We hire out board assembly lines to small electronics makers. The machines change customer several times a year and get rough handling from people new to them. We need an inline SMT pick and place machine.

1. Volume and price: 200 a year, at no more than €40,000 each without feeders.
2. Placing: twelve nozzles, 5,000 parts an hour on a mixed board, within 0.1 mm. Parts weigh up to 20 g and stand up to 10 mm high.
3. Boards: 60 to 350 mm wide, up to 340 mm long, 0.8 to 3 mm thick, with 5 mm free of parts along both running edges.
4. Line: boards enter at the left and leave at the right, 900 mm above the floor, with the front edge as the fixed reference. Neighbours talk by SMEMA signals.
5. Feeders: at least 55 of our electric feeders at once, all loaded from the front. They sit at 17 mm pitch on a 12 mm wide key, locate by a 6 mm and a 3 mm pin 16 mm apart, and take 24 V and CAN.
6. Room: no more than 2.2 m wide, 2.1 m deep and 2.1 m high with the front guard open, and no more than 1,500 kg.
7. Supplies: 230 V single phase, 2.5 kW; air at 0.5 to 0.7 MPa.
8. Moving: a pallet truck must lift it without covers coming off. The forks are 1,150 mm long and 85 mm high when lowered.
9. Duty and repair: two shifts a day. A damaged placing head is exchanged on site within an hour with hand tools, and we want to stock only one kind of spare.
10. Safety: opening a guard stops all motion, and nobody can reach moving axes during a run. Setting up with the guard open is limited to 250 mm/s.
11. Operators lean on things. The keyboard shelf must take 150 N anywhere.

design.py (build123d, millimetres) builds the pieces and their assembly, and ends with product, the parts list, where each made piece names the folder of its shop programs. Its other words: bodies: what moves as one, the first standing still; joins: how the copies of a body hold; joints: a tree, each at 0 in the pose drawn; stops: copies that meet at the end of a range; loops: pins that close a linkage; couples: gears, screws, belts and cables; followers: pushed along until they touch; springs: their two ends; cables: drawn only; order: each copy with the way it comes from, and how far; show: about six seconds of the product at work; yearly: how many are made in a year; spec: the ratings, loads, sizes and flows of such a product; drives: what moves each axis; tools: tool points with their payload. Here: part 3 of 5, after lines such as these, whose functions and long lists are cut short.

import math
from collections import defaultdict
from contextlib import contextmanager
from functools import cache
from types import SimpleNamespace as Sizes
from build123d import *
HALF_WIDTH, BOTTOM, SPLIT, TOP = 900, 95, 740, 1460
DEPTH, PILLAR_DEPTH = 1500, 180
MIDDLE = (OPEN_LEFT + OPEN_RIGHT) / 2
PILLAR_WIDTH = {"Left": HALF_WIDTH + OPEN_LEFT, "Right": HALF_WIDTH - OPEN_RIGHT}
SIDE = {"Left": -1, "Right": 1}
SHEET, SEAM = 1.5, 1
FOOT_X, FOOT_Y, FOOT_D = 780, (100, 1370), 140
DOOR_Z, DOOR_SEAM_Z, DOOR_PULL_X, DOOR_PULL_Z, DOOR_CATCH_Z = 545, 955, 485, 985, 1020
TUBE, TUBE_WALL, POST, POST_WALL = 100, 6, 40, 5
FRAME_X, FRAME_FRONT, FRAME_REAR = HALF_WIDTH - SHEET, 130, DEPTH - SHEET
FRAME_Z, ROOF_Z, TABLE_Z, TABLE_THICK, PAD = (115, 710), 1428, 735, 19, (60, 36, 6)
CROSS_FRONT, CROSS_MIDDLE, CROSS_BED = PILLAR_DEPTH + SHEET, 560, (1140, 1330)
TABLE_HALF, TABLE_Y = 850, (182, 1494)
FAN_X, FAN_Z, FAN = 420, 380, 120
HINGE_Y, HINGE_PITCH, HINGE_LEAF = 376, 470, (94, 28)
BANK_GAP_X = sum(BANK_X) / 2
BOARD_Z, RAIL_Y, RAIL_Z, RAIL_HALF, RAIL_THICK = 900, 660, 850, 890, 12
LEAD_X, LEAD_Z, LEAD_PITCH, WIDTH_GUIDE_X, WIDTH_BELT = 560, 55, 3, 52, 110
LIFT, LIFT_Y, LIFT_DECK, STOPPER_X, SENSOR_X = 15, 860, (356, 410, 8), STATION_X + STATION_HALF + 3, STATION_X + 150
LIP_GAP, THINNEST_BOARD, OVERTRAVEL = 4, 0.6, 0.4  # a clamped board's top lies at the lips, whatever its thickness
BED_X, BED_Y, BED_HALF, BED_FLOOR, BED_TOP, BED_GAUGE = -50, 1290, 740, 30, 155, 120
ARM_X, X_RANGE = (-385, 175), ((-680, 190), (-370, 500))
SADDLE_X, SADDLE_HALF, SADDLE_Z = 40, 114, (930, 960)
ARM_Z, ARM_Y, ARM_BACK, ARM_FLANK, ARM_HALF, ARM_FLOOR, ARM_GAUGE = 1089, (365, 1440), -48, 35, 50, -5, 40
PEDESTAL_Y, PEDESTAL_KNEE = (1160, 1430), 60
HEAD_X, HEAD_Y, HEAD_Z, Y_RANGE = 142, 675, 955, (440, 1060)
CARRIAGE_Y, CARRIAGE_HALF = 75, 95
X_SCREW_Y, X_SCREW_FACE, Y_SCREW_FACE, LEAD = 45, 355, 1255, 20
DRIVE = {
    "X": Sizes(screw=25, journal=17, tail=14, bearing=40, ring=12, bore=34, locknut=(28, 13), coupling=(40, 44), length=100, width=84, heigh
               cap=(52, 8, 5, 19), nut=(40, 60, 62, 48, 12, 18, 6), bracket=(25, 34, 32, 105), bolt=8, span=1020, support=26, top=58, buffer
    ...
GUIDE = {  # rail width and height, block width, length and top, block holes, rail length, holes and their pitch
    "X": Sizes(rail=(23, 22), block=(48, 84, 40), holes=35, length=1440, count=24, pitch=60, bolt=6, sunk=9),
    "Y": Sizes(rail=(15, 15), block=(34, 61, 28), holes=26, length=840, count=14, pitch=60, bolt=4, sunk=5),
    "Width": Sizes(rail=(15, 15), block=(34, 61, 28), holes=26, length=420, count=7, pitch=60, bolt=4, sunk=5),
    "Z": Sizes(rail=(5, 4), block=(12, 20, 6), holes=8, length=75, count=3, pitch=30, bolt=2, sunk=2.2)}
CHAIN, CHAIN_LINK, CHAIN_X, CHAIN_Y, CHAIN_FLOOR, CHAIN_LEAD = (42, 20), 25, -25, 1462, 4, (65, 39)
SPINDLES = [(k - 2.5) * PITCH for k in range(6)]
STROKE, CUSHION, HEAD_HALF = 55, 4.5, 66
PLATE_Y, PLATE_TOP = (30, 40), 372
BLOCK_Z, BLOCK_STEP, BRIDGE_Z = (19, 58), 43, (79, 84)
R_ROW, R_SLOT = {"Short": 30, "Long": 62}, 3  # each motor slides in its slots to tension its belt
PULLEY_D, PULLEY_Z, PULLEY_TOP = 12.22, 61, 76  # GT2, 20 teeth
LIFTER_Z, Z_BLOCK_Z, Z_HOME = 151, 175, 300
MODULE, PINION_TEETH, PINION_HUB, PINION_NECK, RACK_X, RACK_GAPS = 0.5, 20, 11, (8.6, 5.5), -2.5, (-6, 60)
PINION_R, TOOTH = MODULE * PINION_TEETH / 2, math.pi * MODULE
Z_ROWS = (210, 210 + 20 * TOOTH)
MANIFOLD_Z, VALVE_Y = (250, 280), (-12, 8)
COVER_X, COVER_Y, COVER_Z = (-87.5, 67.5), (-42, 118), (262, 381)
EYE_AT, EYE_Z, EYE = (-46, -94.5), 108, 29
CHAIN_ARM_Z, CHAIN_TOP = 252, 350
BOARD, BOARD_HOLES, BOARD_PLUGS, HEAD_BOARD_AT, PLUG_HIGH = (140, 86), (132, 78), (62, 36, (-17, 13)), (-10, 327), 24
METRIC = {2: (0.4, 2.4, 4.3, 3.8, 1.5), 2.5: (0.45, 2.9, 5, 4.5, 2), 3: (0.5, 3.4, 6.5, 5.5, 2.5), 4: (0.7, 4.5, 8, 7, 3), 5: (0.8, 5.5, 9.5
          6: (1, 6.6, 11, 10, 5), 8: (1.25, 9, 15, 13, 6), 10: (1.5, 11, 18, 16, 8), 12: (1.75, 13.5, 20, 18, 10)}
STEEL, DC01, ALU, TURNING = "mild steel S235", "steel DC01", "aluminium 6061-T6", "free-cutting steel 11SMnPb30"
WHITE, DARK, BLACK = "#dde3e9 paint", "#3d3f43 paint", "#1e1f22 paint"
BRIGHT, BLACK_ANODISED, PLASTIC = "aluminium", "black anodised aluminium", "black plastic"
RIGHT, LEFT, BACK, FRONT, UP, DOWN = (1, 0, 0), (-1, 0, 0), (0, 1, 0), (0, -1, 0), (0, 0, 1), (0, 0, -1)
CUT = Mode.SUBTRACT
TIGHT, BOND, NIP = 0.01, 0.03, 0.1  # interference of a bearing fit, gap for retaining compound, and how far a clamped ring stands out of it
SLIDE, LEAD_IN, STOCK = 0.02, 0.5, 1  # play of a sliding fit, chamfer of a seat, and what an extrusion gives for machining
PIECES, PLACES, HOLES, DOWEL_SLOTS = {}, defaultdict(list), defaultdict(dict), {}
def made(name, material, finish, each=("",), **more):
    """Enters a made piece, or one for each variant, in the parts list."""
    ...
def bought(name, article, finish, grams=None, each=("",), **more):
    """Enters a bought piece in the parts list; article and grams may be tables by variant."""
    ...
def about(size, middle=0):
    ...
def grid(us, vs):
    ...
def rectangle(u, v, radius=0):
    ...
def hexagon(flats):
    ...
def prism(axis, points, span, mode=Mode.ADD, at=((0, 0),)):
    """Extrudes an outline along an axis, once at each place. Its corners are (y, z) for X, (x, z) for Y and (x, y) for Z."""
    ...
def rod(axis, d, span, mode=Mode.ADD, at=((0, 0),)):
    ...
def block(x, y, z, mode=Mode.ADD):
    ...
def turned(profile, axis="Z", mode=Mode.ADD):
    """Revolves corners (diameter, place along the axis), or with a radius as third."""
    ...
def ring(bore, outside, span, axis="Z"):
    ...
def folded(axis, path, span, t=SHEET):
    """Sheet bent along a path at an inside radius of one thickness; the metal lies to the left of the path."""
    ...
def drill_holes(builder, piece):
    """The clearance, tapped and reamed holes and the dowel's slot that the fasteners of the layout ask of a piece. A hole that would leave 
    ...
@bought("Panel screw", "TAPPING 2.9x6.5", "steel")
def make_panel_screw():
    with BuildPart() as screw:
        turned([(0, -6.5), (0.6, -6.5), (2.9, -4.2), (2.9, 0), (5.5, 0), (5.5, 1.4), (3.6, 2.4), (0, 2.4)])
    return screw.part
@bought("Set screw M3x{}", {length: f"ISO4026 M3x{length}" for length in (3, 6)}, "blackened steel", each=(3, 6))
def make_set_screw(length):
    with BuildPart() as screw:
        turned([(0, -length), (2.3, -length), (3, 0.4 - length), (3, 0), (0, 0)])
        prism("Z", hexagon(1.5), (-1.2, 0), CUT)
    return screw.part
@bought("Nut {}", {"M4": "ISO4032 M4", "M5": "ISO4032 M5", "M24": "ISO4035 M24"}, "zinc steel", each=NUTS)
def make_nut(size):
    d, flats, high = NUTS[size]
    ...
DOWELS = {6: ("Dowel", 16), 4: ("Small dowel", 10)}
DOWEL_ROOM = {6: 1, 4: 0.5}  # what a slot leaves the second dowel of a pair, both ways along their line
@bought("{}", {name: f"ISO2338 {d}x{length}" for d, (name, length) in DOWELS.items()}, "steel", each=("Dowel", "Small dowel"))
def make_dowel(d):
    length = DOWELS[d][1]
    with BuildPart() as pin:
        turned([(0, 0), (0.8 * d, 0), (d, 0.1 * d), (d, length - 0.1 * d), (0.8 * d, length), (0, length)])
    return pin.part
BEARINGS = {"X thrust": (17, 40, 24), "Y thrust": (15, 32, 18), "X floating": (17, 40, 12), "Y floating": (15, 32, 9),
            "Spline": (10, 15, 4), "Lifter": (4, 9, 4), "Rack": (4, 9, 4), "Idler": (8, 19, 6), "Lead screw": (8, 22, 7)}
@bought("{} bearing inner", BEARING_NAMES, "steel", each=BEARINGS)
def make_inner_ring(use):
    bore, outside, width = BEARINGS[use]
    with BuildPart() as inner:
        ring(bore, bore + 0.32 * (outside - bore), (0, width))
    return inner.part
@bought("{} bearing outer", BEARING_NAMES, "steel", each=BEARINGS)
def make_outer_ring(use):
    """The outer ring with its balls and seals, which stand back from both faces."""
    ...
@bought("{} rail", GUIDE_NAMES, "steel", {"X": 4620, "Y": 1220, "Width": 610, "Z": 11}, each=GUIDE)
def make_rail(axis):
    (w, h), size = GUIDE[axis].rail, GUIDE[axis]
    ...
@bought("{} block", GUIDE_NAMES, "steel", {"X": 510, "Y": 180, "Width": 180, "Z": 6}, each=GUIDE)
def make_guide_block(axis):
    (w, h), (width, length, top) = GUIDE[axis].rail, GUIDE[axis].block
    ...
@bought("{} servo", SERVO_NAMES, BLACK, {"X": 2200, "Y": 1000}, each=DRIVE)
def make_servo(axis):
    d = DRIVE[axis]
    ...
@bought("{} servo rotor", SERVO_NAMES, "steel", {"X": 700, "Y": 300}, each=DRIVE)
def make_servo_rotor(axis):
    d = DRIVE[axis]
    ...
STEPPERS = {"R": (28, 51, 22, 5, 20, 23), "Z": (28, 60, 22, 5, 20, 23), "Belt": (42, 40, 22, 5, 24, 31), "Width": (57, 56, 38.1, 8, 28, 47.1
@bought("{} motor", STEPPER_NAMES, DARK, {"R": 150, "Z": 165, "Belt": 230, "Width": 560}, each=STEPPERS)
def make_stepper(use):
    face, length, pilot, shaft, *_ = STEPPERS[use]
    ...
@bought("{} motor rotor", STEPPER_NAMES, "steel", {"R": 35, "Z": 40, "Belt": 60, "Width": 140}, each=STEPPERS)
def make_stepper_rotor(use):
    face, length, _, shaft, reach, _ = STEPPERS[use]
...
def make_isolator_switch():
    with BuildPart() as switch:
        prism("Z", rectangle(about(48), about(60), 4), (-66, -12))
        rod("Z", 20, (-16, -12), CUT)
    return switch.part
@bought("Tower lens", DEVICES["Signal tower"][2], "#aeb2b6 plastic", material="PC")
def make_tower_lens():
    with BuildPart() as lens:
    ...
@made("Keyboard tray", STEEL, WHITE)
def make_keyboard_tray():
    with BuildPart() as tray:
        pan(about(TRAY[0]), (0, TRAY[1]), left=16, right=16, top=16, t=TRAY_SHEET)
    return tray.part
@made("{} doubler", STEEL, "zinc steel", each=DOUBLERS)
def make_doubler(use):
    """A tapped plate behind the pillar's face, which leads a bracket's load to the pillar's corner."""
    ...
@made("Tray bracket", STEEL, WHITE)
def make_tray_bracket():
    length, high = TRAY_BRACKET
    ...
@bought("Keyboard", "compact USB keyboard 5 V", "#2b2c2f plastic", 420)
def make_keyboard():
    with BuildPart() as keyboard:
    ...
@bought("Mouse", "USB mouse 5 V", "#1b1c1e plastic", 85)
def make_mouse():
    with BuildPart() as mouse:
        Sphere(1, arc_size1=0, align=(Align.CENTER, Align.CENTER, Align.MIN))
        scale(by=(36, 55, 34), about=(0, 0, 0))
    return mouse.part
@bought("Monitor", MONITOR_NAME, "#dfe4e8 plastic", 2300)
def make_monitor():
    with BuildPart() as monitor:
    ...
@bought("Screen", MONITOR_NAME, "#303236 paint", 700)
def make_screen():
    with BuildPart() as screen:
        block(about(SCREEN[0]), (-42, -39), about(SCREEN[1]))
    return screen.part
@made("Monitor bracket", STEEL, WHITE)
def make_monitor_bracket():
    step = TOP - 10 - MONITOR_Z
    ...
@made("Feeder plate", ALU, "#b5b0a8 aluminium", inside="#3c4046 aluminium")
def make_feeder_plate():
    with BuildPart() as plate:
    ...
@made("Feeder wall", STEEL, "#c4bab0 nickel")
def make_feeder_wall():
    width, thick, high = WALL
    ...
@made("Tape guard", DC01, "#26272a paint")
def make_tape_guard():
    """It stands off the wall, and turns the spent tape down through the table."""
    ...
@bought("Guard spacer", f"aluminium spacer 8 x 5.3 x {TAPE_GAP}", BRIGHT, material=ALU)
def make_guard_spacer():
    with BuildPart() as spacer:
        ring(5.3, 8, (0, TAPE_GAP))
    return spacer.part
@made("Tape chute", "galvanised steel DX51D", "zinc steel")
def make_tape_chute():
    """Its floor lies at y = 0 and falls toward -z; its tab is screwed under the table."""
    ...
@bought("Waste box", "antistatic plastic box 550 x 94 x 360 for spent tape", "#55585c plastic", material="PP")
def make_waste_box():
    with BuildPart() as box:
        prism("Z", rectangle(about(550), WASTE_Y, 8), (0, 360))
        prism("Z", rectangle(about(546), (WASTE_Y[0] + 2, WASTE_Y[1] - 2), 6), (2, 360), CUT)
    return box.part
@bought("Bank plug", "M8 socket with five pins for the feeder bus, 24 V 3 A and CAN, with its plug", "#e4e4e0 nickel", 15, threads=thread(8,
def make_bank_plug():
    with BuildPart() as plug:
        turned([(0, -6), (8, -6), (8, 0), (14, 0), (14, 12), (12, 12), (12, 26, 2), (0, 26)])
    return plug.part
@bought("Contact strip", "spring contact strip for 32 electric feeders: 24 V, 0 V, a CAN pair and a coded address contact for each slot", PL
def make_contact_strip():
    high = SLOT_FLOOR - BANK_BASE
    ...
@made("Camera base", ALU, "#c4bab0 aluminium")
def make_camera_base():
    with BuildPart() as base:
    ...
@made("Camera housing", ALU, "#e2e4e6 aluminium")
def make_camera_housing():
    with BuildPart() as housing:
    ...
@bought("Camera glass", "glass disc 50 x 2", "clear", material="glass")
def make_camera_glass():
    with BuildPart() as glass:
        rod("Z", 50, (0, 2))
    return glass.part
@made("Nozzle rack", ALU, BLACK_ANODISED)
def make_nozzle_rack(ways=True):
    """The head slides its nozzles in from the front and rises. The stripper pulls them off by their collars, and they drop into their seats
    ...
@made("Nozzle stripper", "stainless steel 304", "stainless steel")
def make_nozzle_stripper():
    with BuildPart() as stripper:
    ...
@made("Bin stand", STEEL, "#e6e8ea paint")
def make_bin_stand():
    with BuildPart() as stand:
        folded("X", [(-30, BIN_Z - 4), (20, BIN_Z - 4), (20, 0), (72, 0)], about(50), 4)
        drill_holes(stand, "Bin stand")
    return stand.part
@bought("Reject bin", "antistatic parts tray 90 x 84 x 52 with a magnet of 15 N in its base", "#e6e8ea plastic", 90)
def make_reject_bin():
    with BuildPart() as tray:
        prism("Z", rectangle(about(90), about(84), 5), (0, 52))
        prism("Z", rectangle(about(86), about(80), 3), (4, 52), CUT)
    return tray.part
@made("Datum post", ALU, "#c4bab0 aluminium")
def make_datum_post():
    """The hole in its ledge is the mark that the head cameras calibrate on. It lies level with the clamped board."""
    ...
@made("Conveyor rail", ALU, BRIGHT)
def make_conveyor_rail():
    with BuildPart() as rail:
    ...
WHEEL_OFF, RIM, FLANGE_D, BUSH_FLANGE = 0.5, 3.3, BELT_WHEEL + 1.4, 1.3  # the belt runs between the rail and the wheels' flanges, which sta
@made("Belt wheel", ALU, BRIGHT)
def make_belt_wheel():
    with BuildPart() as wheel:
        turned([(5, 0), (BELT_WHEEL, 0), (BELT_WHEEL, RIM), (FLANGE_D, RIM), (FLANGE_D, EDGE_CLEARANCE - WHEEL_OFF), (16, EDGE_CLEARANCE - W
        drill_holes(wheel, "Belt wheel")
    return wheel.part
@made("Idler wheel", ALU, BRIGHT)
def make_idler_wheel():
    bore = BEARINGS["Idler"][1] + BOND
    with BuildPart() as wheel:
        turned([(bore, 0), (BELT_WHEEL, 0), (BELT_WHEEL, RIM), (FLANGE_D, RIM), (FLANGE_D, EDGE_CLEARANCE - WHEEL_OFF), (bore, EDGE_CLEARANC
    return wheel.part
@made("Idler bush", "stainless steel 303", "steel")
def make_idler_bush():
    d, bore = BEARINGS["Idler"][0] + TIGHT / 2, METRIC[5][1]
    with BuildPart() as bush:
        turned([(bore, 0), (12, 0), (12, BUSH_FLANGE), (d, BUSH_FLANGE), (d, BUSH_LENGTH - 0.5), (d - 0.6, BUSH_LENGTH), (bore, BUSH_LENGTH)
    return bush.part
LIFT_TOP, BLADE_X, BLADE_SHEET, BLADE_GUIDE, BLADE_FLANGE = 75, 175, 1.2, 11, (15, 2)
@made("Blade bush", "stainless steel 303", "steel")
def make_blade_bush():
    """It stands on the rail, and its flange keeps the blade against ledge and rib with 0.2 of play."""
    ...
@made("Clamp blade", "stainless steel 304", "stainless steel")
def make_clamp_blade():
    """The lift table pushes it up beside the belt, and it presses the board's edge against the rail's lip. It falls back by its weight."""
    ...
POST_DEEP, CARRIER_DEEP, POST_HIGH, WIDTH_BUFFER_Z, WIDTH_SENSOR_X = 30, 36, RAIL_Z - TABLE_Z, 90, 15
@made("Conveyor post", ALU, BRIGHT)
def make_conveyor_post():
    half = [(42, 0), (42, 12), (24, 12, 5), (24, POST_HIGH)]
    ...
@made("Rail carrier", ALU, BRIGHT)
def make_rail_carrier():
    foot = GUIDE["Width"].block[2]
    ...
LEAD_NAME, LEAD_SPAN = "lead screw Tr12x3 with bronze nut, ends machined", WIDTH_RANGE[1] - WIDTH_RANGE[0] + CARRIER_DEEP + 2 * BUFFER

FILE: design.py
@bought("Lead screw", LEAD_NAME, "steel", 380)
def make_lead_screw():
    journal = 8 + TIGHT / 2
    with BuildPart() as screw:
        turned([(0, -66), (journal, -66), (journal, 0), (12, 0), (12, LEAD_SPAN), (journal, LEAD_SPAN), (journal, LEAD_SPAN + 9), (0, LEAD_SPAN + 9)])
        block((3.5, 5), about(8), (-66, -POST_DEEP), CUT)  # flat
    return screw.part


@bought("Lead nut", LEAD_NAME, "bronze", 85)
def make_lead_nut():
    with BuildPart() as nut:
        prism("Z", rectangle(about(44), about(24), 8), (0, 5))
        rod("Z", 21.96, (-25, 0))
        rod("Z", 12.06, (-25, 5), CUT)
        drill_holes(nut, "Lead nut")
    return nut.part


@made("Width motor bracket", STEEL, DARK)
def make_width_motor_bracket():
    with BuildPart() as bracket:
        folded("X", [(-46, 0), (0, 0), (0, LEAD_Z + 32)], about(66), 4)
        rod("Y", STEPPERS["Width"][2] + 0.4, (-4, 0), CUT, [(0, LEAD_Z)])
        prism("Z", rectangle(about(METRIC[6][1] + 6), about(METRIC[6][1]), METRIC[6][1] / 2), (0, 4), CUT, [(x, -36) for x in about(40)])  # slots, to tension the belt
        drill_holes(bracket, "Width motor bracket")
    return bracket.part


TENSIONER_X, TENSIONER_Z = LEAD_X - 70, LEAD_Z + BELTS["Link"][1] / 2 + 1 + BEARINGS["Idler"][1] / 2


@made("Tensioner bracket", STEEL, DARK)
def make_tensioner_bracket():
    """Its roller is pushed down the slot onto the long belt, and takes up 3 of its length."""
    with BuildPart() as bracket:
        folded("X", [(0, TENSIONER_Z + 12), (0, 0), (36, 0)], about(36), 4)
        prism("Y", rectangle(about(METRIC[5][1]), (TENSIONER_Z - 23, TENSIONER_Z + 6), METRIC[5][1] / 2), (0, 4), CUT)
        drill_holes(bracket, "Tensioner bracket")
    return bracket.part


LIFT_NAME, STOPPER_NAME = "guided air cylinder, bore 32, stroke 15, with two switches", "compact air cylinder, bore 10, stroke 15, with switch"


@bought("Lift cylinder", LIFT_NAME, BRIGHT, 1000)
def make_lift_cylinder():
    with BuildPart() as cylinder:
        block(about(112), about(48), (0, 62))
        block(about(148), about(48), (0, 12))
        rod("Z", 32, (14, 24 + LIFT), CUT)
        rod("Z", 16.06, (14, 62), CUT)
        rod("Z", 16.06, (2, 62), CUT, [(-39, 0), (39, 0)])
        drill_holes(cylinder, "Lift cylinder")
    return cylinder.part


@bought("Lift ram", LIFT_NAME, "steel", 650)
def make_lift_ram():
    with BuildPart() as ram:
        block(about(110), about(44), (LIFT_TOP - 10, LIFT_TOP))
        rod("Z", 16, (14, LIFT_TOP - 10), at=[(-39, 0), (0, 0), (39, 0)])
        rod("Z", 31.9, (14, 24))
        drill_holes(ram, "Lift ram")
    return ram.part


@made("Lift table", STEEL, "nickel")
def make_lift_table():
    with BuildPart() as table:
        prism("Z", rectangle(about(LIFT_DECK[0]), about(LIFT_DECK[1]), 5), (0, LIFT_DECK[2]))
        drill_holes(table, "Lift table")
    return table.part


LIFT_GUIDE_NAME, LIFT_POSTS = "linear ball bushing LMK16L with its shaft 16 x 90, tapped M6", grid(about(300), about(240))


@bought("Lift bushing", LIFT_GUIDE_NAME, "steel", 220)
def make_lift_bushing():
    with BuildPart() as bushing:
        prism("Z", rectangle(about(37), about(37), 4), (0, 6))
        rod("Z", 28, (0, 70))
        rod("Z", 16.04, (0, 70), CUT)
        drill_holes(bushing, "Lift bushing")
    return bushing.part


@bought("Lift post", LIFT_GUIDE_NAME, "steel", 140)
def make_lift_post():
    with BuildPart() as post:
        turned([(0, -LIFT), (14, -LIFT), (16, 1 - LIFT), (16, LIFT_TOP), (0, LIFT_TOP)])
        drill_holes(post, "Lift post")
    return post.part


@bought("Support pin", "board support pin with a magnet in its foot", "steel", 22)
def make_support_pin():
    """Set by hand under the board. It rises level with the clamp blades, so it touches the board without bending it."""
    high = BOARD_Z + LIP_GAP - THINNEST_BOARD + OVERTRAVEL - LIFT - TABLE_Z - LIFT_TOP - LIFT_DECK[2]
    with BuildPart() as pin:
        turned([(0, 0), (14, 0), (14, 10), (5, 14), (5, high - 6), (2, high), (0, high)])
    return pin.part


@bought("Stop cylinder", STOPPER_NAME, BRIGHT, 70)
def make_stop_cylinder():
    with BuildPart() as cylinder:
        block(about(26), (0, 30), (-32, 16))
        rod("Z", 10, (-24, LIFT - 18), CUT, [(0, 20)])
        rod("Z", 6.06, (-24, 16), CUT, [(0, 20)])
        drill_holes(cylinder, "Stop cylinder")
    return cylinder.part


@bought("Stop pin", STOPPER_NAME, "steel", 16)
def make_stop_pin():
    with BuildPart() as pin:
        rod("Z", 9.94, (-24, -18), at=[(0, 20)])
        rod("Z", 6, (-18, 42), at=[(0, 20)])
    return pin.part


@bought("Board sensor", "diffuse photoelectric sensor 24 V", PLASTIC, 10)
def make_board_sensor():
    with BuildPart() as sensor:
        block(about(26), (0, 16), about(12))
        rod("Z", 4, (6, 7), at=[(0, 12)])
        drill_holes(sensor, "Board sensor")
    return sensor.part


# ---------------------------------------------------------------- electrical and air equipment

UNITS = {  # width, length, height, grams, article, finish
    "Servo drive": (55, 160, 150, 1200, "AC servo drive 230 V 750 W, 15 A peak, with safe stop 1, safe torque off and safely limited speed", "#3b3e44 plastic"),
    "Power supply": (115, 215, 50, 1100, "power supply 230 V to 24 V 600 W with fuse", BRIGHT), "Mains filter": (60, 110, 50, 450, "mains filter 230 V 20 A", "zinc steel"),
    "Motion controller": (190, 130, 40, 700, "motion controller 24 V 10 W with CAN and 32 inputs and outputs", "#2f4f7a paint"), "Width driver": (76, 118, 34, 280, "stepper driver 24 V 3 A", DARK),
    "Valve pair": (60, 80, 45, 320, "two 5/2 solenoid valves 24 V 2 W on a base, with exhaust throttles", "#c9cbce aluminium"),
    "Hold valves": (60, 80, 45, 300, "four 2/2 solenoid valves 24 V 2 W on a base, normally closed, tight both ways, with hand release", "#c9cbce aluminium"), "Computer": (330, 300, 170, 8500, "industrial computer 230 V 200 W with seven PoE GigE ports", "#25262a paint"),
    "Vacuum pump": (150, 260, 170, 7500, "oil-free vacuum pump 230 V 300 W, 100 L/min, on rubber mounts", "#6c7178 paint"),
    "Air regulator": (70, 70, 190, 600, "filter regulator 0.5 to 0.7 MPa with shut-off valve", "#c9cbce aluminium"),
    "Release regulator": (70, 70, 190, 500, "precision regulator 0.005 to 0.2 MPa with mist filter", "#c9cbce aluminium")}


@bought("{}", {k: v[4] for k, v in UNITS.items()}, {k: v[5] for k, v in UNITS.items()}, {k: v[3] for k, v in UNITS.items()}, each=UNITS)
def make_unit(name):
    w, length, high, *_ = UNITS[name]
    with BuildPart() as unit:
        prism("Z", rectangle(about(w), about(length + 32), 3), (0, 3))
        if name == "Vacuum pump":
            block(about(110), about(180), (3, 30))
            rod("Y", 130, about(length), at=[(0, 80)])
            prism("Z", rectangle(about(90), about(80), 10), (100, high), at=[(0, -80), (0, 80)])
        elif name.endswith("regulator"):
            turned([(0, 3), (44, 3), (52, 20), (52, 90), (0, 90)])
            block(about(w), about(length - 14), (90, 140))
            rod("Z", 40, (140, high))
            rod("Y", 42, (-48, -28), at=[(0, 115)])  # gauge
        else:
            prism("Z", rectangle(about(w), about(length), 2), (3, high))
            prism("Z", rectangle(about(0.7 * w), about(12)), (high, high + 10), at=[(0, y) for y in about(length - 24)])  # keyed sockets
            prism("Z", rectangle(about(0.6 * w), about(3)), (high - 2, high), CUT, [(0, y) for y in range(-16, 17, 8)])  # vents
        drill_holes(unit, name)
    return unit.part


@bought("DIN rail", "DIN rail 35 x 7.5, 400 long", "zinc steel", material=DC01)
def make_din_rail():
    with BuildPart() as rail:
        prism("X", [(-17.5, 7.5), (-17.5, 6.5), (-13.5, 6.5), (-13.5, 0), (13.5, 0), (13.5, 6.5), (17.5, 6.5), (17.5, 7.5), (12.5, 7.5), (12.5, 1), (-12.5, 1), (-12.5, 7.5)], about(400))
        drill_holes(rail, "DIN rail")
    return rail.part


SWITCHGEAR = {"Breaker": (36, 70, 230, "circuit breaker 230 V 16 A, curve C, two poles", "#e4e4e0 plastic"), "Contactor": (45, 86, 360, "contactor 230 V 25 A, three poles, coil 24 V", "#55585c plastic"),
              "Safety relay": (45, 110, 300, "configurable safety relay 24 V, two channels, with mode and enabling inputs and timed outputs", "#f2c312 plastic"), "Terminal block": (90, 46, 200, "terminal block 230 V 24 A with earth terminals and a fuse in each outgoing way", "#8d9196 plastic")}


@bought("{}", {k: v[3] for k, v in SWITCHGEAR.items()}, {k: v[4] for k, v in SWITCHGEAR.items()}, {k: v[2] for k, v in SWITCHGEAR.items()}, each=SWITCHGEAR)
def make_switchgear(name):
    w, high, *_ = SWITCHGEAR[name]
    with BuildPart() as gear:
        prism("X", [(-42, 3), (42, 3), (42, 0.7 * high), (23, 0.7 * high), (23, high), (-23, high), (-23, 0.7 * high), (-42, 0.7 * high)], about(w))
        prism("X", [(-18.5, 3), (18.5, 3), (16.9, 6.45), (17.55, 6.45), (17.55, 7.5), (-17.55, 7.5), (-17.55, 6.45), (-16.9, 6.45)], about(w), CUT)  # snaps on a 35 mm DIN rail
    return gear.part


@bought("Earth stud", "earth stud M6 on a weld plate, with serrated washer, ring terminal and nut", "copper", 16, material=STEEL)
def make_earth_stud():
    with BuildPart() as stud:
        prism("Z", rectangle(about(24), about(24), 3), (0, 2))
        rod("Z", 6, (0, 16))
        prism("Z", hexagon(10), (2, 9))
    return stud.part


@bought("Fan", "axial fan 120 mm 24 V 4 W with guard", PLASTIC, 180)
def make_fan():
    with BuildPart() as fan:
        prism("Z", rectangle(about(FAN), about(FAN), 6), (0, 25))
        rod("Z", FAN - 5, (0, 25), CUT)
        rod("Z", 44, (2, 25))
        for d in (62, 80, 98):
            ring(d - 3, d, (23, 25))
        block(about(FAN - 2), about(4), (22, 25))
        block(about(4), about(FAN - 2), (22, 25))
        drill_holes(fan, "Fan")
    return fan.part


# ---------------------------------------------------------------- layout: places, fasteners and joints, in the order of assembly

BODIES, ORDER = defaultdict(list), []
JOINS, JOINTS, STOPS, LOOPS, COUPLES, FOLLOWERS, DRIVES, SPRINGS, TOOLS, CABLES, BONDS = ([] for _ in range(11))
NOW = Sizes(datum=Location(), body="frame", steps=ORDER, groups=0)


def facing(point, way, across=None):
    return Location(Plane(point, x_dir=across, z_dir=way))


def point_at(point, datum=None):
    return [round(v, 4) for v in ((datum or NOW.datum) * Pos(*point)).position]


def heading(way, datum=None):
    return [round(a - b, 3) for a, b in zip(point_at(way, datum), point_at((0, 0, 0), datum))]


def place_of(copy):
    piece, _, number = copy.rpartition("-")
    return piece, PLACES[piece][int(number) - 1]


@contextmanager
def within(place=Location(), body=None):
    before = NOW.datum, NOW.body
    NOW.datum, NOW.body = NOW.datum * place, body or NOW.body
    yield
    NOW.datum, NOW.body = before


@contextmanager
def group(name, way, travel, *before, **more):
    """What is put inside is built on a bench, and then fitted as one; before are the moves that lead up to the last."""
    NOW.groups += 1
    outer, name, NOW.steps = NOW.steps, f"{name} {NOW.groups}", []
    yield
    outer += [{"group": name, "steps": NOW.steps}, {"put": [f"@{name}"], "from": heading(way), "travel": travel, **more}]
    NOW.steps = outer
    if before:
        lead_up(*before)


def lead_up(*moves):
    """Gives the last step further moves, from its place outward."""
    step = NOW.steps[-1]
    step["path"] = [list(Vector(step.pop("from")) * step.pop("travel")), *map(heading, moves)]


def put(piece, place=Location(), way=UP, travel=60, body=None, too=False):
    """Places a copy, in a step of its own or in the last one too. Without a way it is wound in place."""
    PLACES[piece].append(NOW.datum * place)
    copy = f"{piece}-{len(PLACES[piece])}"
    BODIES[body or NOW.body].append(copy)
    if too:
        NOW.steps[-1]["put"].append(copy)
    else:
        NOW.steps.append({"put": [copy], "from": heading(way), "travel": travel} if way else {"put": [copy], "in_place": "wound"})
    return copy


def join(a, b, how):
    JOINS.append([a, b, how])


def hole(copy, point, way, d, depth, pitch=0, blind=False, sunk=0, reamed=False):
    """Asks for a hole in a copy's piece; way points out of its mouth."""
    piece, place = place_of(copy)
    own = place.inverse() * NOW.datum
    at, inward = point_at(point, own), heading(-Vector(way), own)
    HOLES[piece][(*(round(v, 2) for v in at), *inward)] = Sizes(at=at, way=inward, d=d, depth=depth, pitch=pitch, blind=blind, sunk=sunk, reamed=reamed, wall=depth,
                                                               counterbore=sunk and min(row[2] for row in METRIC.values() if row[1] >= d))


def tapped(copy, point, way, d, reach, pitch=None):
    pitch = pitch or METRIC[d][0]
    hole(copy, point, way, d, math.ceil(2 * (reach + 1.5 * pitch)) / 2, pitch, blind=True)

def screws(d, length, stack, points, way, grip, sunk=0, button=False, nut=False, body=None, play=0):
    """Screws at points on the stack's outer face, through grip, into its last copy or into nuts; way points to the heads.
    Play widens the holes where they meet a weldment. On whatever moves, screws go in with thread locker."""
    piece, out = f"{'Button' if button else 'Cap'} screw M{d}x{length}", Vector(way)
    PIECES[piece] = {"bought": f"{'ISO7380' if button else 'ISO4762'} M{d}x{length}", "finish": "stainless steel" if button else "blackened steel"}
    for k, point in enumerate(map(Vector, points)):
        put(piece, facing(point - out * sunk, way), way, length + sunk + 1, body, too=k > 0)
        for copy in stack if nut else stack[:-1]:
            hole(copy, point, way, METRIC[d][1] + play, grip, sunk=sunk if copy == stack[0] else 0)
        if not nut:
            tapped(stack[-1], point - out * grip, way, d, length + sunk - grip)
    for k, point in enumerate(map(Vector, points if nut else ())):
        put(f"Nut M{d}", facing(point - out * grip, -out), -out, length + sunk - grip + 1, body, too=k > 0)


def screw_in(piece, host, point, way, across=None, too=False):
    """A piece that has its own male thread."""
    male = PIECES[piece]["threads"][0]
    tapped(host, point, way, male["d"], -male["to"][2], male["pitch"])
    return put(piece, facing(point, way, across), way, 1 - male["to"][2], too=too)


def set_screw(hub, z, outside, shaft, length=3):
    """Through a hub on the z axis, onto the shaft's flat at +x."""
    flat = shaft / 2 - 0.5
    hole(hub, (outside / 2, 0, z), RIGHT, 3, outside / 2 - flat + 0.5, METRIC[3][0])
    put(f"Set screw M3x{length}", facing((flat + length, 0, z), RIGHT), RIGHT, outside / 2 + 1)


def grommet(use, panel, point, way, across=RIGHT, travel=10):
    join(put(f"{use} grommet", facing(point, way, across), way, travel), panel, "snap")


def earth(host, point, way, reach, route=None):
    """A stud, how far its wire runs straight, and which way that takes to the terminal block."""
    stud = put("Earth stud", facing(point, way), way, 5)
    join(stud, host, "weld")  # spot welded, and masked for the coat
    BONDS.append((stud, reach, route))


def dowels(host, points, way, d=6):
    """Presses two dowels into a copy, and gives the function that prepares their mate: a reamed hole for the first, and for the second a slot along their line."""
    piece, length = DOWELS[d]
    for k, point in enumerate(map(Vector, points)):
        hole(host, point, way, d, length / 2 + 1, blind=True, reamed=True)
        join(put(piece, facing(point - Vector(way) * length / 2, way), way, length / 2 + 2, too=k > 0), host, "press")

    def prepare(copy):
        (mate, place), (first, second), depth = place_of(copy), map(Vector, points), length / 2 + 2
        hole(copy, first, -Vector(way), d, depth, blind=True, reamed=True)
        DOWEL_SLOTS[mate] = Sizes(place=place.inverse() * NOW.datum * facing(second, way, second - first), width=d + SLIDE, room=DOWEL_ROOM[d], depth=depth)

    return prepare


def bearing(use, place, way, inner_body, outer_body=None, travel=30):
    outer = put(f"{use} bearing outer", place, way, travel, outer_body)
    return put(f"{use} bearing inner", place, body=inner_body, too=True), outer


def joint(name, kind, moves, at, axis, span=None, on=None, **more):
    JOINTS.append({"name": name, "type": kind, "on": on or NOW.body, "moves": moves, "at": point_at(at), "axis": heading(axis), **({"range": list(span)} if span else {}), **more})


def stops(name, span, *pairs):
    STOPS.extend({"joint": name, "at": end, "between": list(pair)} for end, pair in zip(span, pairs))


def stepper(use, place, way, rotor_body, travel=40):
    case = put(f"{use} motor", place, way, travel)
    return case, put(f"{use} motor rotor", place, body=rotor_body, too=True)


def stepper_screws(use, d, length, plate, case, place, grip, sunk=0):
    """Without a plate, they pass through slots that it has already."""
    corners = grid(*[about(STEPPERS[use][5])] * 2)
    with within(place):
        screws(d, length, [plate, case][not plate:], [(x, y, grip) for x, y in (corners[::3] if use in "RZ" else corners)], UP, grip, sunk)


def guide(axis, host, place, blocks, entry=RIGHT):
    """A rail along x, screwed down, and its blocks (x, body), slid on from its end."""
    size = GUIDE[axis]
    with within(place):
        rail = put(f"{axis} rail", travel=30)
        screws(size.bolt, {"X": 25, "Z": 6}.get(axis, 18), [rail, host], [((k - (size.count - 1) / 2) * size.pitch, 0, size.rail[1]) for k in range(size.count)], UP, size.rail[1], size.sunk)
        return [put(f"{axis} block", Pos(x, 0, 0), entry, size.length / 2 - x * entry[0] + size.block[1] / 2 + 1, body) for x, body in blocks]


def screw_drive(axis, name, host, place, nut_x, carried, blocks=()):
    """Servo, coupling and ball screw on their two supports. Guide blocks in its way are pushed along. Gives the nut bracket and both buffers."""
    d, rotor = DRIVE[axis], f"{name} screw"
    with within(place):
        bracket = put(f"{axis} motor bracket", travel=90)
        edge = d.width / 2 - d.bolt - 2
        screws(d.bolt, {"X": 45, "Y": 20}[axis], [bracket, host], [(x, y, d.base - d.height) for x, y in grid((-2 * d.ring - 15, d.wall + 10 - d.length), (-edge, edge))], UP, d.base)
        with group("ball screw", RIGHT, 70, **({"aside": dict.fromkeys(blocks, heading((80, 0, 0)))} if blocks else {})):
            screw = put(f"{axis} ball screw", body=rotor)
            flange = nut_x + d.bracket[0]
            nut = put(f"{axis} ball nut", Pos(flange, 0, 0), body=carried, too=True)
            holder = put(f"{axis} nut bracket", Pos(nut_x, 0, 0), LEFT, nut_x + 120, carried)
            screws(d.nut[6], {"X": 25, "Y": 20}[axis], [nut, holder], [(flange + d.nut[4], y, z) for y, z in grid(*[about(2 * d.nut[5])] * 2)], RIGHT, d.nut[4], body=carried)
            cap = put(f"{axis} bearing cap", way=LEFT, travel=80)
            inner, outer = bearing(f"{axis} thrust", facing((0, 0, 0), LEFT), LEFT, rotor, travel=70)
            put(f"{axis} locknut", facing((-2 * d.ring, 0, 0), LEFT), LEFT, 40, rotor)
            far_inner, _ = bearing(f"{axis} floating", facing((d.span, 0, 0), RIGHT), RIGHT, rotor)
            join(far_inner, screw, "press")
        screws(d.cap[2], 16, [cap, bracket], [(d.cap[1], y, z) for y, z in grid(*[about(2 * d.cap[3])] * 2)], RIGHT, d.cap[1] + NIP)
        support = put(f"{axis} end support", Pos(d.span, 0, 0), RIGHT, 30)
        screws(d.bolt, {"X": 100, "Y": 60}[axis], [support, host], [(d.span + d.support / 2, y, d.top) for y in (-edge, edge)], UP, d.height + d.top, {"X": 33, "Y": 29}[axis])
        coupling = put(f"{axis} coupling", Pos(d.shaft[1] + 2.5 - d.length, 0, 0), LEFT, 62, rotor)
        servo = put(f"{axis} servo", Pos(-d.length, 0, 0), LEFT, d.shaft[1] + 2)
        shaft = put(f"{axis} servo rotor", Pos(-d.length, 0, 0), body=rotor, too=True)
        screws(d.motor_bolt, {"X": 20, "Y": 18}[axis], [servo, bracket], [(-d.length - 8, y, z) for y, z in grid(*[about(d.circle / math.sqrt(2))] * 2)], LEFT, 8)
        join(coupling, screw, "clamp")
        join(coupling, shaft, "clamp")
        buffers = []
        for wall, x, way in ((bracket, -NIP, RIGHT), (support, d.span, LEFT)):
            buffers.append(screw_in({"X": "Arm buffer", "Y": "Buffer"}[axis], wall, (x, *d.buffer_at), way))
            screw_in("Limit sensor", wall, (x, *d.sensor_at), way)
            tapped(wall, (x, *d.sensor_at), way, 8, 30, 1)
        joint(rotor, "hinge", rotor, (0, 0, 0), RIGHT)
        COUPLES.append({"follows": rotor, "drive": name, "ratio": -360 / LEAD * sum(heading(RIGHT)), "between": [screw, nut], "unit": True})
        thrust = {"X": 680, "Y": 360}[axis]
        DRIVES.append({"joint": name, "by": [servo, shaft], "rated": thrust, "peak": 3 * thrust, "speed": 1000, "brake": False})
    return holder, buffers


def fit_frame():
    side_x, leg_y, levels = FRAME_X - TUBE / 2, (FRAME_FRONT + TUBE / 2, FRAME_REAR - TUBE / 2), (FRAME_Z[0] + TUBE / 2, FRAME_Z[1] - TUBE / 2)
    post_x, beam_z, f = FRAME_X - POST / 2, ROOF_Z - POST / 2, Sizes(lower={}, upper={}, legs={}, posts={}, inner={}, rails={})

    def weld(piece, place, way, *others):
        copy = put(piece, place, way, 110)
        for other in others:
            join(copy, other, "weld")  # MAG fillet welds
        return copy

    f.lower["Left"] = weld("Side member", Pos(-side_x, (FRAME_FRONT + FRAME_REAR) / 2, levels[0]), UP)
    low = [weld(piece, Pos(0, y + TUBE / 2, levels[0]), RIGHT, f.lower["Left"]) for piece, y in (("Front member", CROSS_FRONT), ("Cross member", CROSS_MIDDLE), ("Rear member", FRAME_REAR - TUBE))]
    f.lower["Right"] = weld("Side member", Pos(side_x, (FRAME_FRONT + FRAME_REAR) / 2, levels[0]), RIGHT, *low)
    for side, s in SIDE.items():
        f.legs[side] = [weld("Leg", Pos(s * side_x, y, sum(FRAME_Z) / 2) * Rot(0, 0, 90 + 90 * s), UP, f.lower[side]) for y in leg_y]
        f.upper[side] = weld("Side member", Pos(s * side_x, (FRAME_FRONT + FRAME_REAR) / 2, levels[1]), UP, *f.legs[side])
    f.waist = weld("Rear member", Pos(0, leg_y[1], DOOR_Z), BACK, *(legs[1] for legs in f.legs.values()))
    high = [weld(piece, Pos(0, y + TUBE / 2, levels[1]), UP, *f.upper.values()) for piece, y in (("Front member", CROSS_FRONT), *(("Cross member", y) for y in (CROSS_MIDDLE, *CROSS_BED)))]
    for side, s in SIDE.items():
        f.posts[side] = [weld(piece, Pos(s * post_x, y, FRAME_Z[1] + UPPER_POST / 2), UP, f.upper[side]) for piece, y in (("Front post", PILLAR_DEPTH), ("Rear post", FRAME_REAR - POST))]
        f.rails[side] = weld("Roof rail", Pos(s * post_x, (PILLAR_DEPTH - POST + FRAME_REAR) / 2, beam_z), UP, *f.posts[side])
        f.inner[side] = weld("Inner post", Pos(s * (HALF_WIDTH - PILLAR_WIDTH[side] + SHEET + POST / 2), CROSS_FRONT - POST / 2, (FRAME_Z[0] + ROOF_Z) / 2) * Rot(0, 0, 90 + 90 * s), FRONT, low[0], high[0])
    f.beams = [weld(piece, Pos(0, y, beam_z), UP, *f.rails.values()) for piece, y in (("Hinge beam", HINGE_Y + HINGE_FACE + POST / 2), ("Rear beam", FRAME_REAR - POST / 2))]
    with within(Pos(MIDDLE, HINGE_Y + HINGE_FACE, ROOF_Z + STRUT_BRACKET_Z)):
        f.strut_brackets = {s: weld("Strut bracket", Pos(s * STRUT_BRACKET_X, 0, 0) * Rot(0, 90 - 90 * s, 0), FRONT, f.beams[0]) for s in SIDE.values()}
    seats = [(f.upper[side], s * (TABLE_HALF - 24), y, 90) for side, s in SIDE.items() for y in range(280, 1381, 220)]
    seats += [(high[0], x, CROSS_FRONT + TUBE / 2, 0) for x in (-650, BANK_GAP_X, 730)] + [(high[1], x, CROSS_MIDDLE + TUBE / 2, 0) for x in (-400, 0, 400)]
    seats += [(high[2 + (y > 0)], BED_X + x, BED_Y + y, 0) for x, y in BED_SCREWS]
    f.pads = [(weld("Table pad", Pos(x, y, FRAME_Z[1]) * Rot(0, 0, turn), UP, member), member, x, y) for member, x, y, turn in seats]
    feet = [(s * FOOT_X, y, weld("Foot plate", Pos(s * FOOT_X, y, BOTTOM) * Rot(0, 0, 45 - 45 * s), DOWN, f.lower[side])) for y in FOOT_Y for side, s in SIDE.items()]
    for x, y, plate in feet:
        tapped(plate, (x, y, BOTTOM), DOWN, 24, 30, 3)
        with within(Pos(x, y, FOOT_PAD)), group("foot", DOWN, 40):
            join(put("Foot"), put("Foot pad", Pos(0, 0, -FOOT_PAD), DOWN, 5), "glue")
            put("Foot stem", Pos(0, 0, 128), travel=40)
            put("Nut M24", Pos(0, 0, FOOT_HUB), travel=90)
            put("Nut M24", Pos(0, 0, BOTTOM - FOOT_PAD - 12), travel=50)
    earth(high[0], (BANK_GAP_X, CROSS_FRONT + TUBE, levels[1]), BACK, 10)
    f.low, f.high = low, high
    return f


def fit_unit(name, host, place):
    w, length, *_ = UNITS[name]
    with within(place):
        unit = put(name, travel=30)
        screws(4, 8, [unit, host], [(x, y, 3) for x, y in grid(about(w - 16), about(length + 16))[::3]], UP, 3)


def fit_boards(host, count):
    """Driver boards stacked on spacers, on the face z = 0."""
    corners, z = grid(about(BOARD_HOLES[0]), about(BOARD_HOLES[1])), 0
    for size in list(SPACERS)[:count]:
        for k, (x, y) in enumerate(corners):
            put(f"{size} spacer", Pos(x, y, z), travel=10, too=k > 0)
        board = put("Driver board", Pos(0, 0, z + SPACERS[size]), travel=10)
        z += SPACERS[size] + 1.6
    screws(3, {1: 10, 2: 50}[count], [board, host], [(x, y, z) for x, y in corners], UP, z)


BACKPLATE = facing((0, CROSS_MIDDLE - PLATE, FLOOR_Z + PLATE), FRONT, RIGHT)
ON_BACKPLATE = {"Servo drive": [(x, 290) for x in (-600, -520, -440, -360)], "Power supply": [(-220, 270), (-80, 270)], "Motion controller": [(130, 320)], "Width driver": [(130, 140)],
                "Mains filter": [(620, 160)], "Valve pair": [(-440, 90)], "Hold valves": [(-340, 90)]}
ON_FLOOR = {"Computer": (-300, 900), "Vacuum pump": (300, 950), "Air regulator": (660, 1280), "Release regulator": (180, 1330)}
DIN_AT, CONVEYOR_BOARD_AT = (470, 330), (350, 160)
ON_DIN = [("Terminal block", -125), ("Safety relay", -50), ("Contactor", 0), ("Contactor", 55), ("Breaker", 120)]


def fit_electrics(f):
    floor = put("Floor plate", Pos(0, 0, FLOOR_Z), BACK, 1320)
    for member, y in ((f.low[0], CROSS_FRONT + TUBE / 2), (f.low[2], FRAME_REAR - TUBE / 2)):
        screws(6, 10, [floor, member], [(x, y, FLOOR_Z + PLATE) for x in (-740, BANK_GAP_X, 740)], UP, PLATE, button=True, play=1.4)
    for name, (x, y) in ON_FLOOR.items():
        fit_unit(name, floor, Pos(x, y, FLOOR_Z + PLATE))
    with group("backplate", FRONT, 10, (0, 0, 520)):
        plate = put("Backplate", Pos(0, CROSS_MIDDLE, FLOOR_Z + PLATE))
        with within(BACKPLATE):
            for name, spots in ON_BACKPLATE.items():
                for x, y in spots:
                    fit_unit(name, plate, Pos(x, y, 0))
            with within(Pos(*CONVEYOR_BOARD_AT)):
                fit_boards(plate, 1)
            earth(plate, (DIN_AT[0] - 125, DIN_AT[1] - 80, 0), UP, 10)
            for x, y in BACKPLATE_WAYS:
                grommet("Backplate", plate, (x, y, 0), UP)
            with within(Pos(*DIN_AT)):
                rail = put("DIN rail")
                screws(4, 6, [rail, plate], [(x, 0, 1) for x in (-185, 185)], UP, 1, button=True)
                for name, x in ON_DIN:
                    join(put(name, Pos(x, 0, 0), travel=10), rail, "snap")
    screws(6, 10, [plate, f.high[1]], [(x, CROSS_MIDDLE - PLATE, FRAME_Z[1] - TUBE / 2) for x in (-670, 0, 670)], FRONT, PLATE, button=True, play=1.4)
    screws(4, 8, [plate, floor], [(x, CROSS_MIDDLE - 24, FLOOR_Z + 2 * PLATE) for x in (-680, 0, 680)], UP, PLATE, button=True, play=1)


def fit_head(n):
    """Six spindles with their Z and R drives, valves, boards and camera."""
    body, front, rear = NOW.body, *PLATE_Y
    plate = put("Head plate")
    names = [f"{n}.{k + 1}" for k in range(len(SPINDLES))]
    rail_z = Z_BLOCK_Z - STROKE / 2
    blocks = [guide("Z", plate, facing((x, front, rail_z), FRONT, UP), [(STROKE / 2, f"lifter {name}")])[0] for x, name in zip(SPINDLES, names)]
    pads, face = [], front - STOP_BAR[1]
    fix = lambda strip, z: screws(3, 12, [strip, plate], [(x, face, z) for x in (-57, 57)], FRONT, STOP_BAR[1])
    for s in (1, -1):
        end = rail_z + s * GUIDE["Z"].length / 2
        z = end + s * (STOP_PAD[1] + STOP_BAR[2] / 2)
        with group("stop bar", FRONT, 10):
            bar = put("Z stop bar", Pos(0, face, z))
            pads.append(put("Z stop pad", Pos(0, face, end + s * STOP_PAD[1] / 2), (0, 0, -s), 10))
            join(pads[-1], bar, "glue")
        fix(bar, z)
    fix(put("Z home sensor", Pos(0, face, Z_HOME), FRONT, 10), Z_HOME)
    racks = []
    for (x, z), name, guide_block in zip(Z_MOTORS, names, blocks):
        seat, rotor = facing((x, rear, z), FRONT, RIGHT), f"z rotor {name}"
        with group("Z motor", BACK, 25):
            case, shaft = stepper("Z", seat, BACK, rotor)
            with within(seat * Pos(0, 0, STEPPERS["Z"][4] - 5.5), rotor):
                pinion = put("Z pinion", travel=20)
                set_screw(pinion, -(PINION_HUB + PINION_NECK[1]) / 2, 2 * (PINION_R + MODULE), STEPPERS["Z"][3])
        stepper_screws("Z", 2.5, 10, plate, case, seat, rear - front, 3)
        roller, backing = f"roller {name}", Vector(x - RACK_X - PINION_R + RACK_BACK - BEARINGS["Rack"][1] / 2 - SLIDE, front, z)  # it holds the rack in mesh
        hole(plate, backing, FRONT, RODS["Rack"][0], 6, blind=True, reamed=True)
        pin = put("Rack rod", facing(backing + (0, 5.5, 0), FRONT), FRONT, 7)
        inner, _ = bearing("Rack", facing((backing.X, sum(RACK_Y) / 2 + BEARINGS["Rack"][2] / 2, z), FRONT), FRONT, None, roller, 7)
        for copy in (plate, inner):
            join(pin, copy, "glue")  # retaining compound
        joint(roller, "hinge", roller, (backing.X, sum(RACK_Y) / 2, z), BACK)
        racks.append((pinion, rotor, [case, shaft]))
        joint(rotor, "hinge", rotor, (x, rear, z), BACK)
        joint(f"z {name}", "slide", f"lifter {name}", (x, front, Z_BLOCK_Z), DOWN, (0, STROKE))
        stops(f"z {name}", (0, STROKE), (guide_block, pads[0]), (guide_block, pads[1]))
    for k, (x, name) in enumerate(zip(SPINDLES, names)):
        pinion, rotor, motor = racks[k]
        racks[k] = put("Z rack", Pos(x + RACK_X, RACK_Y[0], Z_ROWS[0]), FRONT, 10, f"lifter {name}")
        COUPLES.append({"follows": rotor, "drive": f"z {name}", "ratio": -math.degrees(1 / PINION_R), "between": [pinion, racks[k]]})
        DRIVES.append({"joint": f"z {name}", "by": motor, "rated": 14, "peak": 18, "speed": 500, "brake": False})
    lifters, pulleys, r_belts = [], [], []
    locate = dowels(plate, [(x, front, 38) for x in (-56, 56)], FRONT, 4)
    with group("spindles", FRONT, 30):
        housing = put("Spindle block")
        locate(housing)
        for (x, motor_y), name in zip(R_MOTORS, names):
            sleeve, spindle, lifter, width = f"sleeve {name}", f"spindle {name}", f"lifter {name}", BEARINGS["Spline"][2]
            with within(Pos(x, 0, 0)):
                rings = [bearing("Spline", Pos(0, 0, z), way, sleeve) for z, way in ((BLOCK_STEP - width, DOWN), (BLOCK_Z[1] - width, UP))]
                nut = put("Spline nut", way=DOWN, travel=140, body=sleeve)
                shaft = put("Spindle", body=spindle, too=True)
                pulleys.append(put("Spline pulley", Pos(0, 0, PULLEY_Z), travel=100, body=sleeve))
                r_belts.append(put("Short belt" if -motor_y == R_ROW["Short"] else "Long belt", Pos(0, motor_y, PULLEY_Z + 0.5) * Rot(0, 0, 90), travel=100))
                seat = Vector(0, SPRING_Y, BLOCK_Z[1])
                hole(housing, seat, UP, RODS["Spring"][0], 10, blind=True, reamed=True)
                join(put("Spring rod", Pos(seat - (0, 0, 9)), travel=12), housing, "glue")  # retaining compound
                spring = put("Return spring", Pos(seat), travel=105)
                inner, outer = bearing("Lifter", Pos(0, 0, LIFTER_Z), UP, spindle, lifter, 10)
                with group("air block", UP, 10):
                    lifters.append(put("Air block", Pos(0, 0, LIFTER_Z), body=lifter))
                    join(put("Spindle seal", facing((0, 0, LIFTER_Z + SEAL_SHOULDER), DOWN), DOWN, 8, lifter), lifters[-1], "press")
                hole(lifters[-1], (0, SPRING_Y, LIFTER_Z), DOWN, RODS["Spring"][0] + 0.3, 14)
                holder = put("Nozzle holder", way=DOWN, travel=15, body=spindle)
                nozzle = put("Nozzle", way=DOWN, travel=10, body=spindle)
                tip = put("Wide nozzle tip" if name == names[0] else "Fine nozzle tip", body=f"tip {name}", too=True)
                for inside, outside in rings:
                    join(inside, nut, "glue")  # retaining compound
                    join(outside, housing, "press")
                for a, b in ((pulleys[-1], nut), (inner, shaft), (outer, lifters[-1])):
                    join(a, b, "glue")  # retaining compound
                join(nozzle, holder, "magnet")
                joint(f"r {name}", "hinge", sleeve, (0, 0, BLOCK_STEP), UP, (-180, 180))
                joint(f"spline {name}", "slide", spindle, (0, 0, BLOCK_STEP), DOWN, on=sleeve)
                joint(f"cushion {name}", "slide", f"tip {name}", (0, 0, 10), UP, (0, CUSHION), on=spindle, holds_by=[nozzle, tip])  # a spring inside the nozzle holds the tip out
                stops(f"cushion {name}", (0, CUSHION), (tip, nozzle), (tip, nozzle))
                LOOPS.append({"between": [spindle, lifter], "at": point_at((0, 0, LIFTER_Z + 2)), "axis": list(UP)})
                SPRINGS.append({"copy": spring, "from": [body, point_at(seat)], "to": [lifter, point_at((0, SPRING_Y, LIFTER_Z))]})
                if name == names[0]:
                    TOOLS.append({"on": tip, "at": point_at((0, 0, 0)), "payload_kg": 0.02})
    screws(4, 18, [plate, housing], [(x, rear, z) for x, z in grid((-34, 34), (28, 49))], BACK, rear - front)
    for x, name, lifter, rack, guide_block in zip(SPINDLES, names, lifters, racks, blocks):
        with within(body=f"lifter {name}"):
            screws(2, 8, [lifter, rack, guide_block], [(u, RACK_Y[0] - LIFTER_WALL, Z_BLOCK_Z) for u in about(GUIDE["Z"].holes, x)], FRONT, LIFTER_WALL + RACK_THICK, 1.8)  # beside the rail
    for x, name, lifter in zip(SPINDLES, names, lifters):
        with within(body=f"lifter {name}"):
            screw_in("Spindle fitting", lifter, (x, 0, LIFTER_Z + 14), UP)
    wheels = []
    locate = dowels(housing, [(x, -30.5, BLOCK_STEP) for x in about(2 * HEAD_HALF - 10)], UP, 4)
    with group("R motors", UP, 40):
        bridge = put("Motor bridge")
        locate(bridge)
        for (x, y), name in zip(R_MOTORS, names):
            seat, rotor = facing((x, y, BRIDGE_Z[1]), DOWN, RIGHT), f"r rotor {name}"
            with group("R motor", UP, 30):
                case, shaft = stepper("R", seat, UP, rotor)
                with within(Pos(x, y, PULLEY_Z), rotor):
                    wheels.append(put("Motor pulley", way=DOWN, travel=20))
                    set_screw(wheels[-1], HUB_SCREW_Z, PULLEYS["Motor"][2], STEPPERS["R"][3])
            stepper_screws("R", 2.5, 8, None, case, seat, BRIDGE_Z[1] - BRIDGE_Z[0])
            joint(rotor, "hinge", rotor, (x, y, BRIDGE_Z[1]), UP)
            DRIVES.append({"joint": f"r {name}", "by": [case, shaft], "rated": 0.07, "peak": 0.1, "speed": 1800, "brake": False})
    screws(4, 50, [bridge, housing], [(x, y, BRIDGE_Z[1]) for x, y in grid(about(2 * HEAD_HALF - 10), (-22, -39))], UP, BRIDGE_Z[1] - BLOCK_STEP)
    for name, wheel, pulley, belt in zip(names, wheels, pulleys, r_belts):
        COUPLES.append({"follows": f"r rotor {name}", "drive": f"r {name}", "between": [wheel, pulley], "belt": belt})
    x, y = EYE_AT[0], EYE_AT[1] + EYE / 2
    with group("head camera", UP, 50):
        bracket = put("Camera bracket", Pos(x, y, BRIDGE_Z[1]))
        camera = put("Camera", Pos(*EYE_AT, EYE_Z), FRONT, 10)
        screws(3, 8, [bracket, camera], [(x, y + 4, EYE_Z + z) for z in (16, 36)], BACK, 4)
    screws(3, 8, [bracket, bridge], [(x - 10, y + v, BRIDGE_Z[1] + 4) for v in (13, 24)], UP, 4)
    with group("manifold", FRONT, 20):
        manifold = put("Manifold")
        for k, (x, y) in enumerate(grid(SPINDLES, VALVE_Y)):
            screw_in("Valve", manifold, (x, y, MANIFOLD_Z[1]), UP, too=k > 0)
            for use in VALVE_SEALS:
                put(f"Valve {use} seal", Pos(x, y, MANIFOLD_Z[1]), too=True)
        NOW.steps[-1]["travel"] = 18
        for k, x in enumerate(SPINDLES):
            screw_in("Nozzle filter", manifold, (x, MANIFOLD_Y[0], OUTLET_Z), FRONT, RIGHT, too=k > 0)
            tapped(manifold, (x, MANIFOLD_Y[0], OUTLET_Z), FRONT, 5, 8)  # through to the first valve
        for k, y in enumerate(VALVE_Y):
            screw_in("Gallery fitting", manifold, (1 - HEAD_HALF, y, GALLERY_Z), LEFT, too=k > 0)
    screws(4, 16, [plate, manifold], [(x, rear, z) for x, z in grid(about(119), (MANIFOLD_Z[0] + 13, MANIFOLD_Z[1] - 6))], BACK, rear - front)
    with within(facing((HEAD_BOARD_AT[0], rear, HEAD_BOARD_AT[1]), BACK, LEFT)):
        fit_boards(plate, 2)
    reach = put("Chain arm", way=LEFT, travel=10)
    screws(4, 10, [reach, plate], [(-HEAD_HALF - 3, sum(PLATE_Y) / 2, CHAIN_ARM_Z - z) for z in (20, 38)], LEFT, 3)
    cover = put("Head cover", Pos(0, COVER_Y[0], COVER_Z[0]), FRONT, COVER_Y[1] - COVER_Y[0] + 5)
    for x, way in zip(COVER_X, (LEFT, RIGHT)):
        screws(3, 8, [cover, plate], [(x, sum(PLATE_Y) / 2, z) for z in (312, 350)], way, SHEET, button=True)
    holder = put("Chain bracket", travel=10)
    screws(3, 6, [holder, reach], [(CHAIN_RISER_X + 19, y, CHAIN_ARM_Z + 3) for y in about(20, sum(PLATE_Y) / 2)], UP, 3)
    return plate, holder


def fit_chain(use, place, host, carrier, carried, thick, length, way):
    high, shift = CHAINS[use]
    with within(place):
        trough, chain = put(f"{use} chain trough", way=way, travel=50), put(f"{use} chain", body=carried, too=True)
        screws(4, 8, [trough, host], [(x, 0, CHAIN_FLOOR) for x in (15, TROUGH_END[use] - 15)], UP, CHAIN_FLOOR, 2.4, button=True)
        NOW.steps[-1]["travel"] = 40
        screws(3, length, [carrier, chain], [(shift + x, 0, high + thick) for x in (-7.5, -18.5)], UP, thick, body=carried)


def fit_arms(table):
    with within(Pos(BED_X, BED_Y, TABLE_Z)):
        bed = put("X bed", travel=200)
        screws(12, 45, [bed, table], [(x, y, BED_FLOOR) for x, y in BED_BOLTS], UP, BED_FLOOR)
        saddles = [x + SADDLE_X - BED_X for x in ARM_X]
        drives = [screw_drive("X", f"x {n}", bed, Rot(0, 0, 180 * n) * Pos(-X_SCREW_FACE, X_SCREW_Y, BED_FLOOR + DRIVE["X"].height), X_SCREW_FACE + way * x, f"arm {n}")
                  for n, x, way in zip((1, 2), saddles, (-1, 1))]
        rows = [guide("X", bed, Pos(0, y, BED_TOP), [(x + dx, f"arm {n}") for n, x in zip((1, 2), saddles) for dx in (-60, 60)]) for y in (-BED_GAUGE, BED_GAUGE)]
    for k, (arm_x, (holder, buffers)) in enumerate(zip(ARM_X, drives)):
        n, thick = k + 1, SADDLE_Z[1] - SADDLE_Z[0]
        span = [end - arm_x for end in X_RANGE[k]]
        joint(f"x {n}", "slide", f"arm {n}", (arm_x, BED_Y, SADDLE_Z[0]), RIGHT, span)
        stops(f"x {n}", span, *[(holder, buffer) for buffer in (buffers if k else buffers[::-1])])
        with within(Pos(arm_x + SADDLE_X, BED_Y, SADDLE_Z[0]), f"arm {n}"):
            saddle = put("Saddle")
            if n == 1:
                screw_in("Arm buffer", saddle, (SADDLE_HALF, 0, thick / 2), RIGHT)
                hole(saddle, (*ARM_SENSOR_WAY, thick), UP, 16, thick)  # for the cable of the sensor that watches the other arm
                screw_in("Limit sensor", saddle, (SADDLE_HALF, ARM_SENSOR_WAY[1], thick / 2), RIGHT)
            for y, row in zip((-BED_GAUGE, BED_GAUGE), rows):
                for x, guide_block in zip((-60, 60), row[2 * k:]):
                    screws(6, 30, [saddle, guide_block], [(u, v, thick) for u, v in grid(about(GUIDE["X"].holes, x), about(GUIDE["X"].holes, y))], UP, thick, 7)
            screws(8, 35, [saddle, holder], [(u, v, thick) for u, v in grid(about(28), about(44, X_SCREW_Y * (2 * k - 1)))], UP, thick, 9)
        fit_chain(("Left X", "Right X")[k], Pos(sum(X_RANGE[k]) / 2 + SADDLE_X + CHAIN_LEAD[k], CHAIN_Y, TABLE_Z) * Rot(0, 0, 180 * k), table, saddle, f"arm {n}", thick, 35, (BACK, FRONT)[k])
        with within(Pos(arm_x, 0, 0), f"arm {n}"):
            fit_arm(n, saddle)


def fit_arm(n, saddle):
    carriage_y, head = HEAD_Y + CARRIAGE_Y, f"head {n}"
    on_pedestal = lambda spots, z: [(x, PEDESTAL_Y[0] + y, z) for x, y in spots]
    square = dowels(saddle, on_pedestal(PEDESTAL_DOWELS, SADDLE_Z[1]), UP)
    with group("arm", UP, 30):
        pedestal = put("Pedestal", Pos(0, PEDESTAL_Y[0], SADDLE_Z[1]))
        square(pedestal)
        locate = dowels(pedestal, on_pedestal(ARM_DOWELS, ARM_Z - ARM_HALF), UP)
        arm = put("Arm", Pos(0, ARM_Y[0], ARM_Z), travel=12)
        locate(arm)
        screws(8, 25, [pedestal, arm], on_pedestal(PEDESTAL_BOLTS + KNEE_BOLTS, ARM_Z - ARM_HALF - PEDESTAL_FLANGE), DOWN, PEDESTAL_FLANGE)
        NOW.steps[-1]["travel"] = PEDESTAL_HIGH + 20
    screws(8, 30, [pedestal, saddle], [(x, PEDESTAL_Y[0] + y, SADDLE_Z[1] + PEDESTAL_FLANGE) for x, y in grid((-59, 58), (50, 130, 210))], UP, PEDESTAL_FLANGE)
    middle = sum(Y_RANGE) / 2 + CARRIAGE_Y
    rows = [guide("Y", arm, facing((ARM_FLANK, middle, z), RIGHT, BACK), [(carriage_y - middle + y, head) for y in (62, -62)], LEFT) for z in about(2 * ARM_GAUGE, ARM_Z)]
    holder, buffers = screw_drive("Y", f"y {n}", arm, facing((ARM_FLOOR + DRIVE["Y"].height, Y_SCREW_FACE, ARM_Z), RIGHT, FRONT), Y_SCREW_FACE - carriage_y, head, [row[1] for row in rows])
    cover = put("Tip cover", Pos(0, ARM_Y[0] - 30, ARM_Z), FRONT, 25)
    for way in (UP, DOWN):
        screws(4, 8, [cover, arm], [(x, ARM_Y[0] + 10, ARM_Z + way[2] * (ARM_HALF + SHEET)) for x in (-28, 15)], way, SHEET, button=True)
    way_out = (50, ARM_Y[0] - 16, ARM_Z - DRIVE["Y"].sensor_at[0])  # for the limit sensor's cable
    hole(cover, way_out, RIGHT, GROMMETS["Sensor"][0], SHEET)
    grommet("Sensor", cover, way_out, RIGHT, BACK, 4.5)
    with within(Pos(HEAD_X, HEAD_Y, HEAD_Z), head):
        carriage, z0 = put("Carriage", way=RIGHT, travel=10), ARM_Z - HEAD_Z
        for z, row in zip(about(2 * ARM_GAUGE, z0), rows):
            for y, guide_block in zip((62, -62), row):
                screws(4, 16, [carriage, guide_block], [(CARRIAGE_FACE, u, v) for u, v in grid(about(GUIDE["Y"].holes, CARRIAGE_Y + y), about(GUIDE["Y"].holes, z))], RIGHT, 12)
        screws(5, 20, [carriage, holder], [(CARRIAGE_FACE, u, v) for u, v in grid(about(24, CARRIAGE_Y), about(42, z0))], RIGHT, 12)
        camera = put("Camera", Pos(*REAR_EYE_AT, EYE_Z) * Rot(0, 0, 180), BACK, 10)  # it reads the marks that the front one cannot reach
        screws(3, 12, [carriage, camera], [(REAR_EYE_AT[0], PLATE_Y[1], EYE_Z + z) for z in (16, 36)], FRONT, WEB_Y - PLATE_Y[1], 4)
        locate = dowels(carriage, [(x, PLATE_Y[1], z0) for x in (-34, 34)], FRONT, 4)
        with group("head", FRONT, 8, (140, 0, 0)):
            plate, chain_holder = fit_head(n)
        locate(plate)
        screws(5, 20, [carriage, plate], [(x, WEB_Y, z) for x, z in grid((-34, 34), about(70, z0))], BACK, WEB_Y - PLATE_Y[1])
    fit_chain("Y", Pos(CHAIN_X, sum(Y_RANGE) / 2 + CHAIN_HOLD_Y[1], ARM_Z + ARM_HALF) * Rot(0, 0, 90), arm, chain_holder, head, 3, 6, BACK)
    span = [end - HEAD_Y for end in Y_RANGE]
    joint(f"y {n}", "slide", head, (ARM_FLANK, carriage_y, ARM_Z), BACK, span)
    stops(f"y {n}", span, *[(carriage, buffer) for buffer in buffers[::-1]])


def fit_roller(body):
    """A bearing on its bush, along z."""
    bush = put("Idler bush")
    inner, outer = bearing("Idler", Pos(0, 0, BUSH_FLANGE), UP, None, body, 12)
    join(inner, bush, "press")
    return bush, outer
